I visited a supplier of bicycle workshop kits. Home mechanics renew the fluid in hydraulic brakes with these kits and drive out the air. The supplier wants a brake bleed syringe of 20 ml with a hose and a brake connection, 200,000 a year. It is a cheap product, bagged inside a larger kit.

**Use**
- Reads in 1 ml steps to 20 ml, within 4% over the full scale, with at least 2 ml to spare. Fluid and bubbles must be visible.
- It is often held level, scale up. Small bubbles left inside should then stay inside.
- Draws 20 ml in 30 s. The fluid is glycol brake fluid, about 15 mPa·s, at 5 to 40 °C. No grease or oil may touch it.
- 50 N on the thumb gives at least 1 bar. The empty plunger slides at no more than 15 N.
- 100 N against a shut port breaks nothing and blows nothing off.
- With the plunger home, no more than 0.2 ml stays in the syringe, hose excluded.
- The plunger is not pulled out by accident during filling, but comes out by hand for cleaning.
- The user can put a worn syringe out of use by hand before binning it.

**Connections**
- Syringe outlet: male Luer slip, 6% taper, ISO 80369-7, because the kit's other hoses push onto it.
- Brake port: M5 x 0.8, threaded 4 mm deep, with a flat seat at least 7 mm across. It is tightened by finger and must not leak at 1 bar.
- Some brakes already carry a bleed hose of 3 mm bore. The tool must connect to that too.
- At least 300 mm of free hose between syringe and brake.

**Size**
- The closed syringe, hose off, lies in a tray 135 x 40 x 30 mm.
- The complete tool weighs no more than 30 g empty.

# The design

The bore comes first, because two targets squeeze it from opposite sides. The tray wants a short syringe, so a wide bore. The thumb wants pressure, so a narrow one. I allow 15 N for the friction of a new seal, the most that the brief permits, which leaves 35 N of the 50 N. At 1 bar that is worth 350 mm², or a bore of 21.1 mm at most. A 24 mm bore has 452 mm² and gives only 0.77 bar. A 16 mm bore needs a 99.5 mm stroke for 20 ml, and with about 49 mm for nozzle, spare travel, finger room and thumb disc it comes to 148 mm, too long for the tray. I take 19.1 mm: 287 mm², 3.49 mm of travel per ml and 69.8 mm for the scale.

**Sealing without rubber or grease**

The usual answer is a rubber piston on a plastic stem. It adds a piece and an assembly step, and dry rubber drags, while the brief forbids grease. I mould the seal into the plunger instead: a lip 0.5 mm thick on a 20° cone, with a round crest 19.25 mm across. The plunger is HDPE and the barrel clear polypropylene with a slip agent in the resin. The two plastics differ, so they do not gall, and both bear glycol fluid.

Such a lip tolerates little change in bore. It is 0.15 mm oversize at the zero tick. Half a degree of draft would widen the bore by 2 x 69.8 x tan 0.5° = 1.2 mm over the scale, and the lip would lose it. So the bore widens by only 0.04 mm to the mouth, and at the 20 ml tick the lip is still 0.12 mm oversize.

The lip sits on a disc rim 0.8 mm thick. Just behind the head the ribs are cut back to 7.3 mm radius, so the rim can flex. The disc's middle is raised and has the same 3° cone as the barrel's front wall. It lands on that wall and ends the stroke. Only a groove round the rim stays full, about 0.10 ml, and the nozzle adds 0.04 ml. A flat disc at the groove's depth would leave about 0.30 ml.

**The stem and the hand**

A solid stem of 18.7 mm would weigh about 27 g by itself. Four ribs in a cross, 1.5 mm thick at the root, do the guiding with 0.2 mm clearance a side. Behind the barrel they narrow to 12.8 mm across, and 13 mm stays free between flange and thumb disc, so fingers can hook under the disc to pull. The disc is 24 mm across with eleven low ridges.

For disposal I notch the ribs 15 mm behind the bore's front. With its rounded bottom the notch leaves a cross about 8.4 mm wide, the obvious place to bend and break the stem.

To keep the plunger in, a cap would be another piece. I use a ring bead in the bore, 0.03 mm high, which the lip meets after 82.6 mm, or 23.7 ml. I estimate that it holds a new lip to about 25 N and a half-relaxed one to about 17 N. A firm pull overrides it, and a lead-in at the mouth lets the lip back in.

**The barrel and its scale**

The wall is 0.95 mm at the front. The nozzle is the Luer taper, 4.0 mm at the tip, set 6.5 mm below the axis on the side away from the scale. Held level with the scale up, bubbles float above the outlet and stay behind until the last of the fluid goes.

Brake fluid attacks ink, and printing is another operation, so the 21 ticks are engraved 0.1 mm deep. Every fifth is twice as long. They keep within 33° of the top, where a mould half can draw off them. There are no numerals: the user counts long ticks.

**One adapter, two connections**

The tool has to meet an M5 port and also a 3 mm hose. Two fittings would cost more, and one would get lost. I make one brass adapter with a thread at one end and a barb at the other, and either end fits the tool's own hose. For a port, the barb goes in the hose. For a hose on the brake, the adapter is turned round.

Brass is chosen for the undercut behind the thread, 3.7 mm outside and 2 mm inside. A finger torque of 0.2 N·m puts about 22 MPa of shear there, too much for the plastics of barrel and plunger. An O-ring of 3.5 x 1.2 mm sits in the undercut against a flat shoulder. A quarter to three eighths of a turn past contact squeezes it by 0.2 to 0.3 mm, 17 to 25%. At 0.3 mm the thread's tip reaches 4.5 - 0.9 = 3.6 mm into the port.

**Bought parts**

The hose is silicone, 3 x 6 mm, 70 Shore A, cut to about 364 mm. It stretches over nozzle, thread and barb without glue. A spring clip of 0.8 mm stainless wire holds each end. Squeezing its crossed legs opens it, so the adapter can still be turned round by hand. The O-ring is stock EPDM, which suits glycol fluid but not mineral oil.

**Making 200,000 a year**

That number pays for moulds. The barrel lies in the parting with its scale up, round a polished side core that forms the bore. An unsplit bush forms the nozzle, so no seam crosses the Luer face. The flange is drafted both ways from the parting. The core is pulled while the mould is still shut, so the bead may be no higher than the warm wall gives. The almost parallel core is the tooling risk: I estimate a pull of 440 N, to be proved on first shots.

The plunger is moulded end on, gated in the smooth middle of the thumb disc. Two jaws form the stem, and an unsplit ring forms the lip's crest, so no seam crosses the seal. The adapter is turned from bar in two chuckings: thread, shoulder and knurl, then the barb.

**Assembly**

The plunger is pushed into the dry bore, past the bead, while air leaves by the nozzle. The O-ring is rolled over the thread into the undercut. A clip is slid onto each end of the hose and squeezed open while that end is joined. The hose goes 10.8 mm onto the nozzle, up to its root, and the adapter is twisted into the other end, thread first. Samples are leak-tested with the outlet plugged.

**Check against the brief**

- *Volume:* met. The ticks span 20.03 ml with the bore's taper, and 3.7 ml is spare.
- *Visibility:* met by the clear barrel and the translucent hose.
- *Bubbles:* met by the low nozzle while fluid covers the outlet. Missed at the very end of the stroke, where they are pushed out too, so the user has to stop short. No plunger can go home and keep them back, so the supplier must be asked for a line in the kit's instructions: with bubbles inside, stop pushing at the 1 ml tick. Until he agrees, the miss stays open.
- *Filling in 30 s:* met. At 0.67 ml/s, 128μLQ/(πd⁴) gives 0.018 bar in the hose and 0.008 bar in the two 2 mm passages.
- *Pressure:* (50 - 9.6) N / 287 mm² = 1.41 bar. This rests on a friction coefficient of 0.1, so it is to be tested.
- *Sliding force:* to be tested, with at most 9.6 N expected. A lip 0.25 mm oversize would press with about 140 N and take 14 to 16 N on the push until it relaxes. At 0.15 mm it takes 16 x 0.15 / 0.25 = 9.6 N, which leaves room for a wrong guess at the friction. Without the slip agent it would still be over. Seal and bead hold less with the smaller lip and need testing, at 5 and 40 °C too, as HDPE expands more than polypropylene.
- *100 N, shut port:* missed with the plunger fully drawn, otherwise to be tested. Without friction it makes 3.5 bar. The tube sees 0.35 x 9.55 / 0.85 = 3.9 MPa under a tick, the front wall about 17 MPa and the notch 100 / 22 = 4.5 MPa. I estimate about 20 MPa in the thumb disc if the load is spread to its rim. A finger wing sees about 11 MPa loaded at its middle and 22 MPa at its edge. An off-centre thumb on a drawn plunger loads the notch much harder. Only 3° off the axis, the push has 100 x sin 3° = 5.2 N sideways, which bends the stem at full draw. The notch must be shallower and will break less easily. Its depth is to be worked out together with the stem's tilt, as only the front 9 mm of the plunger is still in the barrel at full draw. The hose is pushed off the nozzle with 0.35 x 12.6 = 4.4 N, against a wet grip that I put at only 5 to 7 N without clips. Fluid could spray into the eyes, so each hose end has its spring clip, about 2 mm wide to suit the 4.5 - 1.3 = 3.2 mm of thread in the hose, at the cost of two more bought pieces. Their hold on the wet hose is to be tested at 3.5 bar, above all on the thread, where the push is 0.35 x 19.6 = 6.9 N.
- *Fluid left inside:* met, about 0.14 ml.
- *Plunger retention and removal:* to be tested, since the bead is so low.
- *Putting out of use:* to be tested with the shallower notch, as HDPE may bend before it parts. The price of the notch as drawn is that about 5 N sideways on the thumb disc, 90 mm away, bends a fully drawn stem.
- *Luer outlet:* met, with 10 mm of taper between the rounded tip and root.
- *Port seal:* to be tested. The ring's centre line is 4.9 mm across, at the edge of the threaded hole, so only its outer half bears on the flat seat. No metal stop prevents overtightening, so one has to be worked out for the adapter before release.
- *3 mm hose:* met in size, with a 4.6 mm barb. The grip of the tool's own hose on the thread is to be tested, and its seal too, since fluid can creep along the thread's groove.
- *Free hose:* met, about 345 mm with the barb in the hose.
- *Tray:* met, 119 x 35 x 24 mm.
- *Mass:* met, 24 g: about 6 each for barrel and plunger, 9 for the hose and 3 for the brass. The two clips add about 0.2 g.
- *Fluid and grease:* the plastics, brass and EPDM suit glycol fluid, and nothing is oiled for assembly. The turned adapter must be washed free of cutting oil. Handbooks rate silicone lower in it, so the hose is to be tested. The slip agent works by coming to the surface in traces, so its effect on the fluid is to be tested.
- *Cheap:* not costed. Three made pieces and four stock ones keep it simple.

The lip is the point to watch. It relaxes with time, and lip and bore have to be matched within 0.03 mm on first shots, as 0.18 mm oversize already takes 16 x 0.18 / 0.25 = 11.5 N of the 15 N allowed, and the friction is a guess. I start with the small lip because its ring in the mould can be opened for a larger one, but not closed for a smaller one.

**Weak notch and missing stop**

The model below still has the deep notch and no metal stop on the adapter, and both hold up its release.

design.py (build123d, millimetres) builds the pieces and their assembly, and ends with product, the parts list, where each made piece names the folder of its shop programs. Its other words: bodies: what moves as one, the first standing still; joins: how the copies of a body hold; joints: a tree, each at 0 in the pose drawn; holds_by: the pair that keeps a setting, or hand, or load; flexible: thin and springy; stops: copies that meet at the end of a range; order: each copy with the way it comes from, and how far; show: about six seconds of the product at work; stands: false if it is held, hung or bolted down; comes_out: pulls right out; tube: a soft hose that may be pinched shut; yearly: how many are made in a year; spec: the ratings, loads, sizes and flows of such a product.

FILE: design.py
"""Brake bleed syringe, 20 ml: a two-piece syringe, a push-on hose with spring clips and a reversible brass adapter."""
from math import pi, radians, tan

from build123d import *


# Barrel: its axis is X, from the front of the bore toward the flange, and its scale looks up.
BARREL_D, BORE, MOUTH_X = 21, 19.1, 91.5
REAR_D = 21.1  # the tube widens slightly toward the flange
FLARE_X, FLARE_D = 89, 23  # a short cone blends it into the flange
BORE_TAPER = 0.04  # the bore widens only this much to the mouth, so the lip seals over the whole stroke
FRONT_WALL, FRONT_CONE, BORE_CORNER = 1.2, 3, 0.25  # the plunger's face has the same cone
FLANGE_L, FLANGE_W, FLANGE_END, FLANGE_T, FLANGE_CORNER = 35, 24, 16, 2.2, 3
BEAD_X = 83  # a ring that catches the lip past the scale, with three times its sliding force
BEAD_H = 0.03  # no more than the warm wall gives while the core is pulled from the shut mould
BEAD_CATCH, BEAD_LAND, BEAD_W = 0.05, 0.5, 1.5  # a crisp shoulder toward the bore, a long ramp toward the mouth
LEAD_IN_L, LEAD_IN_H = 2, 0.3  # eases the lip into the mouth
LUER_D, LUER_TAPER = 4, 0.06  # male Luer slip, ISO 80369-7
LUER_BORE = 2
NOZZLE_X = -12.5
NOZZLE_DROP = 6.5  # off the axis, opposite the scale
CAPACITY, LONG_TICK_EVERY = 20, 5  # ml
TICK_PITCH = 1000 / (pi * BORE**2 / 4)  # 1 ml
TICK_R, TICK_DEPTH, TICK_ARC = 0.2, 0.1, 33
BLEND = 0.3  # on moulded edges and roots

# Plunger: on the same axis, pushed home, with its lip under the zero tick.
LIP_D, LIP_X = BORE + 0.15, 0.4  # its round crest is oversize, but slides within 15 N
LIP_T, LIP_ANGLE = 0.5, 20  # a short cone at the rim that springs against the bore
HEAD_X, HEAD_T = 1.6, 0.8  # a thin disc
FACE_R, FACE_FLANK = 6.8, 20  # its raised middle lands on the front wall, and leaves the rim free to flex
RIB_T, RIB_R, RIB_ROOT, RIB_CORNER = 1.5, 9.35, 0.5, 2
RELIEF_X, RELIEF_RAMP, RELIEF_R = 4, 1, 7.3
NOTCH_X, NOTCH_W, NOTCH_R = 15, 4.2, 3.6
NECK_X, NECK_RAMP, NECK_R = 93.5, 2.5, 6.4
THUMB_X, THUMB_D, THUMB_T = 105.3, 24, 1.4
RIDGES, RIDGE_PITCH, RIDGE_W, RIDGE_H, PAD_D = 11, 2, 1.6, 0.3, 4
DRAFT, HEAD_DRAFT = 0.6, 1

# Adapter: its axis is Z, from the sealing shoulder toward the barb. For a threaded port it is turned round in the hose.
THREAD_D, THREAD_PITCH, THREAD_CHAMFER = 5, 0.8, 0.5  # M5 x 0.8 bleed port, ISO 261
THREAD_L = 4.5  # seals in a port 4 deep
UNDERCUT_D, UNDERCUT_W = 3.7, 1.3  # diameter to DIN 76; the O-ring is stretched on it and stays under the shoulder
BODY_D, ADAPTER_BORE, EDGE = 6, 2, 0.2
KNURL_D, KNURL_Z, KNURL_W, KNURL_TEETH, KNURL_DEPTH = 6.6, 5, 2.7, 26, 0.2
ROOT_D, ROOT_Z, WAIST_D, WAIST_Z = 4.7, 8.6, 4, 11.7
BARB_D, BARB_Z, TIP_D, TIP_Z = 4.6, 12.4, 3.4, 15
ROOT_BLEND, TIP_BLEND = 1, 0.3
RING_BORE, RING_CORD, RING_ROOM = 3.5, 1.2, 1  # the ring and the hose's soft end share this squeeze

HOSE_D = 6
HOSE_ON_NOZZLE = 10.8  # pushed right up to the nozzle's root
HOSE_BORE, CUFF_BORE = 3, 4  # free, and at its stretched ends, where nozzle and thread press into it
HOSE_BENDS = [(30, 6), (62, 101), (98, 32), (73, 74), (150, 13), (760, 4)]  # radius, angle
CUFF_D, CUFF_L, CUFF_FLARE = 6.5, 5, 2  # the end that the thread stretches
CLIP_BORE, CLIP_WIRE, CLIP_LEG = 5.9, 0.8, 5  # a wire spring clip on each end, narrower than the thread in the hose
CLIP_TURN, CLIP_PITCH = 0.85, 1  # less than a full turn, so that its legs cross

AXIS_Z, PLUNGER_ROLL, HOSE_SAG = FLANGE_W / 2, 20, 1


def slope(degrees):
    return tan(radians(degrees))


APEX_X = -BORE / 2 * slope(FRONT_CONE)
NOZZLE_AXIS = Axis((0, 0, -NOZZLE_DROP), (1, 0, 0))
STROKE, SCALE_L = MOUTH_X - LIP_X, CAPACITY * TICK_PITCH


def barrel_outside():
    r, front, middle, y, z = BARREL_D / 2, APEX_X - FRONT_WALL, MOUTH_X - FLANGE_T / 2, FLANGE_L / 2, FLANGE_END / 2
    with BuildPart() as outside:
        # Finger flange, drafted both ways from the parting
        with BuildSketch(Plane.YZ.offset(middle)) as flange:
            with BuildLine():
                ThreePointArc((-y, z), (0, FLANGE_W / 2), (y, z))
                Polyline((y, z), (y, 0), (-y, 0), (-y, z))
            make_face()
            fillet(flange.vertices().group_by(Axis.Y)[-1], FLANGE_CORNER)
        extrude(amount=FLANGE_T / 2, both=True)
        draft(outside.faces().filter_by(Axis.X) + outside.faces().filter_by(Axis.Y), Plane.XY, DRAFT)
        fillet(outside.edges().filter_by(Axis.X, reverse=True).filter_by_position(Axis.Z, BLEND, FLANGE_W), BLEND)
        mirror(about=Plane.XY)
        # Tube and front wall
        with BuildSketch(Plane.XZ.rotated((TICK_ARC / 2, 0, 0))) as tube:
            Polygon((front, 0), (middle, 0), (middle, FLARE_D / 2), (FLARE_X, REAR_D / 2), (front + r * slope(FRONT_CONE), r), align=None)
            for x in front, FLARE_X:
                fillet(tube.vertices().sort_by_distance((x, r))[0], FRONT_WALL)
        revolve(axis=Axis.X)
        # Nozzle
        with BuildSketch(Plane.XY.offset(-NOZZLE_DROP)):
            Polygon((NOZZLE_X, 0), (0, 0), (0, (LUER_D - NOZZLE_X * LUER_TAPER) / 2), (NOZZLE_X, LUER_D / 2), align=None)
        revolve(axis=NOZZLE_AXIS)
        fillet(outside.edges(Select.NEW) + outside.faces().sort_by(Axis.X)[0].edges(), BLEND)
        # Scale
        for ml in range(CAPACITY + 1):
            x = LIP_X + ml * TICK_PITCH
            with BuildSketch(Plane.XZ.rotated((TICK_ARC, 0, 0))):
                with Locations((x, r + (REAR_D / 2 - r) * x / FLARE_X + TICK_R - TICK_DEPTH)):
                    Circle(TICK_R)
            revolve(axis=-Axis.X, revolution_arc=TICK_ARC * (1 if ml % LONG_TICK_EVERY else 2), mode=Mode.SUBTRACT)
    return outside.part


def barrel_inside():
    crest = BEAD_X + BEAD_CATCH
    steps = [(MOUTH_X, LEAD_IN_H), (MOUTH_X - LEAD_IN_L, 0), (BEAD_X + BEAD_W, 0),
             (crest + BEAD_LAND, -BEAD_H), (crest, -BEAD_H), (BEAD_X, 0), (0, 0)]
    wall = [(x, (BORE + BORE_TAPER * x / MOUTH_X) / 2 + step) for x, step in steps]
    with BuildPart() as inside:
        # Bore with its bead and lead-in
        with BuildSketch() as bore:
            Polygon((APEX_X, 0), (MOUTH_X, 0), *wall, align=None)
            fillet(bore.vertices().sort_by_distance((0, BORE / 2))[0], BORE_CORNER)
        revolve(axis=Axis.X)
        # Passage through the nozzle
        with BuildSketch(Plane.XY.offset(-NOZZLE_DROP)):
            Polygon((NOZZLE_X, 0), (0, 0), (0, LUER_BORE / 2 - NOZZLE_X * slope(DRAFT)), (NOZZLE_X, LUER_BORE / 2), align=None)
        revolve(axis=NOZZLE_AXIS)
    return inside.part


def make_barrel():
    with BuildPart() as barrel:
        add(barrel_outside())
        add(barrel_inside(), mode=Mode.SUBTRACT)
    return barrel.part


def plunger_head():
    tip, across = Vector(LIP_X, (LIP_D - LIP_T) / 2), Vector(0, LIP_T / 2).rotate(Axis.Z, -LIP_ANGLE)
    outer, inner, floor = tip + across, tip - across, HEAD_X - HEAD_T
    rim = Vector(APEX_X + FACE_R * slope(FRONT_CONE), FACE_R)
    with BuildPart() as head:
        # A thin disc with a conical middle, and round it the lip with its round crest
        with BuildSketch():
            with BuildLine():
                Polyline(rim, (APEX_X, 0), (HEAD_X + BORE / 2 * slope(HEAD_DRAFT), 0),
                         (HEAD_X, outer.Y - (HEAD_X - outer.X) * slope(LIP_ANGLE)), outer)
                ThreePointArc(outer, (LIP_X, LIP_D / 2), inner)
                FilletPolyline(inner, (floor, inner.Y - (floor - inner.X) * slope(LIP_ANGLE)),
                               (floor, FACE_R + (floor - rim.X) * slope(FACE_FLANK)), rim, radius=RIB_ROOT)
            make_face()
        revolve(axis=Axis.X)
    return head.part


def make_plunger():
    rib_tip = RIB_T / 2 - BORE / 2 * slope(DRAFT)
    with BuildPart() as plunger:
        # Four ribs in a cross
        with BuildSketch(Plane.YZ.offset(HEAD_X - HEAD_T / 2)) as cross:
            with PolarLocations(0, 4):
                Polygon((0, -RIB_T / 2), (BORE / 2, -rib_tip), (BORE / 2, rib_tip), (0, RIB_T / 2), align=None)
            fillet(cross.vertices().sort_by_distance((0, 0))[:4], RIB_ROOT)
        extrude(amount=THUMB_X)
        # Their outline: a relief behind the head, the break-off notch, a neck for the fingers
        with BuildSketch() as outline:
            Polygon((0, 0), (THUMB_X, 0), (THUMB_X, NECK_R), (NECK_X, NECK_R), (NECK_X - NECK_RAMP, RIB_R),
                    (NOTCH_X + NOTCH_W / 2, RIB_R), (NOTCH_X, NOTCH_R), (NOTCH_X - NOTCH_W / 2, RIB_R),
                    (RELIEF_X + RELIEF_RAMP, RIB_R), (RELIEF_X, RELIEF_R), (0, RELIEF_R), align=None)
            fillet(outline.vertices().group_by(Axis.Y)[-1], RIB_CORNER)
            for x, r, radius in (NECK_X, NECK_R, RIB_CORNER), (NOTCH_X, NOTCH_R, BLEND), (RELIEF_X, RELIEF_R, BLEND):
                fillet(outline.vertices().sort_by_distance((x, r))[0], radius)
        revolve(axis=Axis.X, mode=Mode.INTERSECT)
        # Head
        add(plunger_head())
        fillet(plunger.edges(Select.NEW), BLEND)
        # Thumb disc with grip ridges, a round rim and a smooth middle
        with BuildPart(mode=Mode.PRIVATE) as thumb:
            with BuildSketch():
                Rectangle(THUMB_T, THUMB_D + RIDGE_PITCH)
                with Locations((THUMB_T / 2, 0)), GridLocations(0, RIDGE_PITCH, 1, RIDGES):
                    Polygon((0, -RIDGE_W / 2), (RIDGE_H, 0), (0, RIDGE_W / 2), align=None)
            extrude(amount=(THUMB_D + RIDGE_PITCH) / 2, both=True, taper=DRAFT)
            with BuildSketch():
                with Locations((RIDGE_H / 2, 0)):
                    SlotOverall(THUMB_D, THUMB_T + 2 * RIDGE_H, rotation=90)
                split(bisect_by=Plane.XZ)
            revolve(axis=Axis.X, mode=Mode.INTERSECT)
            with BuildSketch(Plane.YZ):
                Circle(PAD_D / 2)
            extrude(amount=THUMB_T / 2 + RIDGE_H)
        with Locations((THUMB_X, 0, 0)):
            add(thumb.part)
        fillet(plunger.edges(Select.NEW), BLEND)
    return plunger.part


def make_adapter():
    bore = ADAPTER_BORE / 2
    with BuildPart() as adapter:
        # Thread, undercut, a shoulder that is flat to its rim, body, band, neck and barb round a plain bore
        with BuildSketch(Plane.XZ) as outline:
            Polygon((bore, EDGE - THREAD_L), (bore + EDGE, -THREAD_L), (THREAD_D / 2 - THREAD_CHAMFER, -THREAD_L),
                    (THREAD_D / 2, THREAD_CHAMFER - THREAD_L), (THREAD_D / 2, -UNDERCUT_W),
                    (UNDERCUT_D / 2, -UNDERCUT_W), (UNDERCUT_D / 2, 0), (BODY_D / 2, 0), (BODY_D / 2, KNURL_Z),
                    (KNURL_D / 2, KNURL_Z + (KNURL_D - BODY_D) / 2), (KNURL_D / 2, KNURL_Z + KNURL_W),
                    (ROOT_D / 2, ROOT_Z), (WAIST_D / 2, WAIST_Z), (BARB_D / 2, BARB_Z), (TIP_D / 2, TIP_Z),
                    (bore + EDGE, TIP_Z), (bore, TIP_Z - EDGE), align=None)
            for d, z, radius in (ROOT_D, ROOT_Z, ROOT_BLEND), (TIP_D, TIP_Z, TIP_BLEND):
                fillet(outline.vertices().sort_by_distance((d / 2, z))[0], radius)
        revolve(axis=Axis.Z)
        # Straight knurl
        with BuildSketch(Plane.XY.offset(KNURL_Z)):
            with PolarLocations(KNURL_D / 2, KNURL_TEETH):
                RegularPolygon(KNURL_DEPTH, 4)
        extrude(amount=ROOT_Z - KNURL_Z, mode=Mode.SUBTRACT)
    return adapter.part


def make_o_ring():
    with BuildPart() as ring:
        Torus((UNDERCUT_D + RING_CORD) / 2, RING_CORD / 2)  # as stretched on the undercut
    return ring.part


def hose_route():
    """The hose's centre line up to its cuff, and the plane in which that line ends."""
    with BuildLine() as route:
        leg = Line((HOSE_ON_NOZZLE, 0), (0, 0))
        for radius, angle in HOSE_BENDS:
            leg = JernArc(leg @ 1, leg % 1, radius, -angle)
    return route.wire(), Plane(leg @ 1, x_dir=(0, 0, 1), z_dir=leg % 1)


def make_hose():
    route, cuff = hose_route()
    with BuildPart() as hose:
        # Plain tube
        with BuildSketch(Plane.YZ.offset(HOSE_ON_NOZZLE)):
            Circle(HOSE_D / 2)
            Circle(HOSE_BORE / 2, mode=Mode.SUBTRACT)
        sweep(path=route)
        # Bore stretched by the nozzle
        with BuildSketch():
            Polygon((0, 0), (HOSE_ON_NOZZLE, 0), (HOSE_ON_NOZZLE, CUFF_BORE / 2), (0, HOSE_BORE / 2), align=None)
        revolve(axis=Axis.X, mode=Mode.SUBTRACT)
        # Cuff on the adapter
        with BuildSketch(Plane(cuff.origin, x_dir=cuff.z_dir, z_dir=cuff.y_dir)):
            Polygon((0, HOSE_BORE / 2), (CUFF_FLARE, CUFF_BORE / 2), (CUFF_L, CUFF_BORE / 2),
                    (CUFF_L, CUFF_D / 2), (CUFF_FLARE, CUFF_D / 2), (0, HOSE_D / 2), align=None)
        revolve(axis=Axis(cuff.origin, cuff.z_dir))
    return hose.part


def make_clip():
    """A ring of spring wire round Z. Its crossed legs point along X and open it when squeezed."""
    rise = CLIP_TURN * CLIP_PITCH
    coil = Helix(CLIP_PITCH, rise, (CLIP_BORE + CLIP_WIRE) / 2, center=(0, 0, -rise / 2))
    with BuildPart() as clip:
        with BuildSketch(Plane(coil @ 0, z_dir=coil % 0)):
            Circle(CLIP_WIRE / 2)
        sweep(path=coil, is_frenet=True)
        for end in clip.faces().filter_by(GeomType.PLANE):
            extrude(end, amount=CLIP_LEG)
    return Rot(0, 0, 180 * (1 - CLIP_TURN)) * clip.part


HOSE_AT = Pos(NOZZLE_X, 0, AXIS_Z - NOZZLE_DROP) * Rot(-HOSE_SAG, 0, 0)
ADAPTER_AT = HOSE_AT * hose_route()[1].location * Pos(0, 0, CUFF_L + RING_ROOM)
OUTLET = Plane(ADAPTER_AT).z_dir

if __name__ == "__main__":
    assembly = Compound(children=[
        Pos(0, 0, AXIS_Z) * make_barrel(),  # Barrel-1
        Pos(0, 0, AXIS_Z) * Rot(PLUNGER_ROLL, 0, 0) * make_plunger(),  # Plunger-1
        HOSE_AT * make_hose(),  # Hose-1
        ADAPTER_AT * make_adapter(),  # Adapter-1
        ADAPTER_AT * Pos(0, 0, -RING_CORD / 2) * make_o_ring(),  # O-ring-1
        HOSE_AT * Plane((HOSE_ON_NOZZLE / 2, 0, 0), x_dir=(0, 0, 1), z_dir=(1, 0, 0)).location * make_clip(),  # Clip-1
        ADAPTER_AT * Pos(0, 0, -(THREAD_L + UNDERCUT_W) / 2) * make_clip(),  # Clip-2
    ])

product = {
    "name": "Brake bleed syringe, 20 ml",
    "yearly": 200000,
    "pieces": {
        "Barrel": {"folder": "barrel", "material": "PP", "finish": "clear"},  # a clarified grade with slip agent
        "Plunger": {"folder": "plunger", "material": "HDPE", "finish": "white plastic"},
        "Adapter": {"folder": "adapter", "material": "brass C360", "finish": "brass"},
        "Hose": {"bought": f"silicone hose {HOSE_BORE} x {HOSE_D}, 70 Shore A, cut to length", "material": "silicone",
                 "flexible": True, "tube": HOSE_D, "finish": "#e2e2df translucent plastic"},  # bare milky silicone
        "O-ring": {"bought": f"ORING {RING_BORE}x{RING_CORD}", "material": "rubber EPDM", "finish": "black rubber"},
        "Clip": {"bought": f"wire spring clip for {HOSE_D} mm hose, {CLIP_WIRE} mm wire", "material": "stainless steel",
                 "finish": "steel"},
    },
    # The hose bends freely, and the adapter goes where the hand takes it
    "bodies": {"barrel": ["Barrel-1", "Hose-1", "Adapter-1", "O-ring-1", "Clip-1", "Clip-2"], "plunger": ["Plunger-1"]},
    # The hose is stretched over the smooth taper and the thread's crests, and comes off by hand once its clip is squeezed open
    "joins": [["Hose-1", "Barrel-1", "press"], ["Adapter-1", "Hose-1", "press"],
              ["Clip-1", "Hose-1", "press"], ["Clip-2", "Hose-1", "press"]],
    # The sprung lip's friction holds the plunger. The bead catches it past the scale, and a firm pull takes it out for cleaning.
    "joints": [{"name": "stroke", "type": "turn-slide", "on": "barrel", "moves": "plunger", "at": [0, 0, AXIS_Z], "axis": [1, 0, 0],
                "range": [0, STROKE], "comes_out": True, "holds_by": ["Plunger-1", "Barrel-1"]}],
    "stops": [{"joint": "stroke.slide", "at": 0, "between": ["Plunger-1", "Barrel-1"]}],
    "order": [
        {"put": ["Barrel-1"]},
        {"put": ["Plunger-1"], "from": [1, 0, 0], "travel": MOUTH_X + 5},  # the lip folds in and snaps past the bead
        {"group": "line", "steps": [
            {"put": ["Hose-1"]},
            {"put": ["Clip-1"], "from": [1, 0, 0], "travel": HOSE_ON_NOZZLE + 5},
            {"put": ["Clip-2"], "from": list(OUTLET), "travel": CUFF_L + 5}]},
        {"put": ["@line"], "from": [-1, 0, 0], "travel": HOSE_ON_NOZZLE + 5},
        {"group": "fitting", "steps": [
            {"put": ["Adapter-1"]},
            {"put": ["O-ring-1"], "from": list(-OUTLET), "travel": THREAD_L + 5}]},  # rolled over the thread
        {"put": ["@fitting"], "from": list(OUTLET), "travel": THREAD_L + 5},  # twisted into the hose
    ],
    "show": [{"move": {"stroke.slide": SCALE_L}, "seconds": 2.5}, {"move": {"stroke.slide": 0}, "seconds": 3.5}],
    "stands": False,  # held in the hand
    "spec": {
        "grams": 24,
        "mates": [["Adapter-1", f"M{THREAD_D}"]],  # once the adapter is turned round, barb in the hose
        "work": [{"drive": "stroke.slide", "by": "hand", "out": "stroke.slide", "travel": SCALE_L, "newtons": 30}],
        "loads": [{"joint": "stroke.slide", "newtons": 100}, {"in": "Barrel-1", "bar": 2}],
        "flows": [{"of": "glycol brake fluid", "bar": 1, "in": [APEX_X - FRONT_WALL, 0, AXIS_Z - NOZZLE_DROP],
                   "out": list(ADAPTER_AT.position + OUTLET * BARB_Z), "open": {"stroke.slide": SCALE_L}, "bore": 1.8}],
    },
}
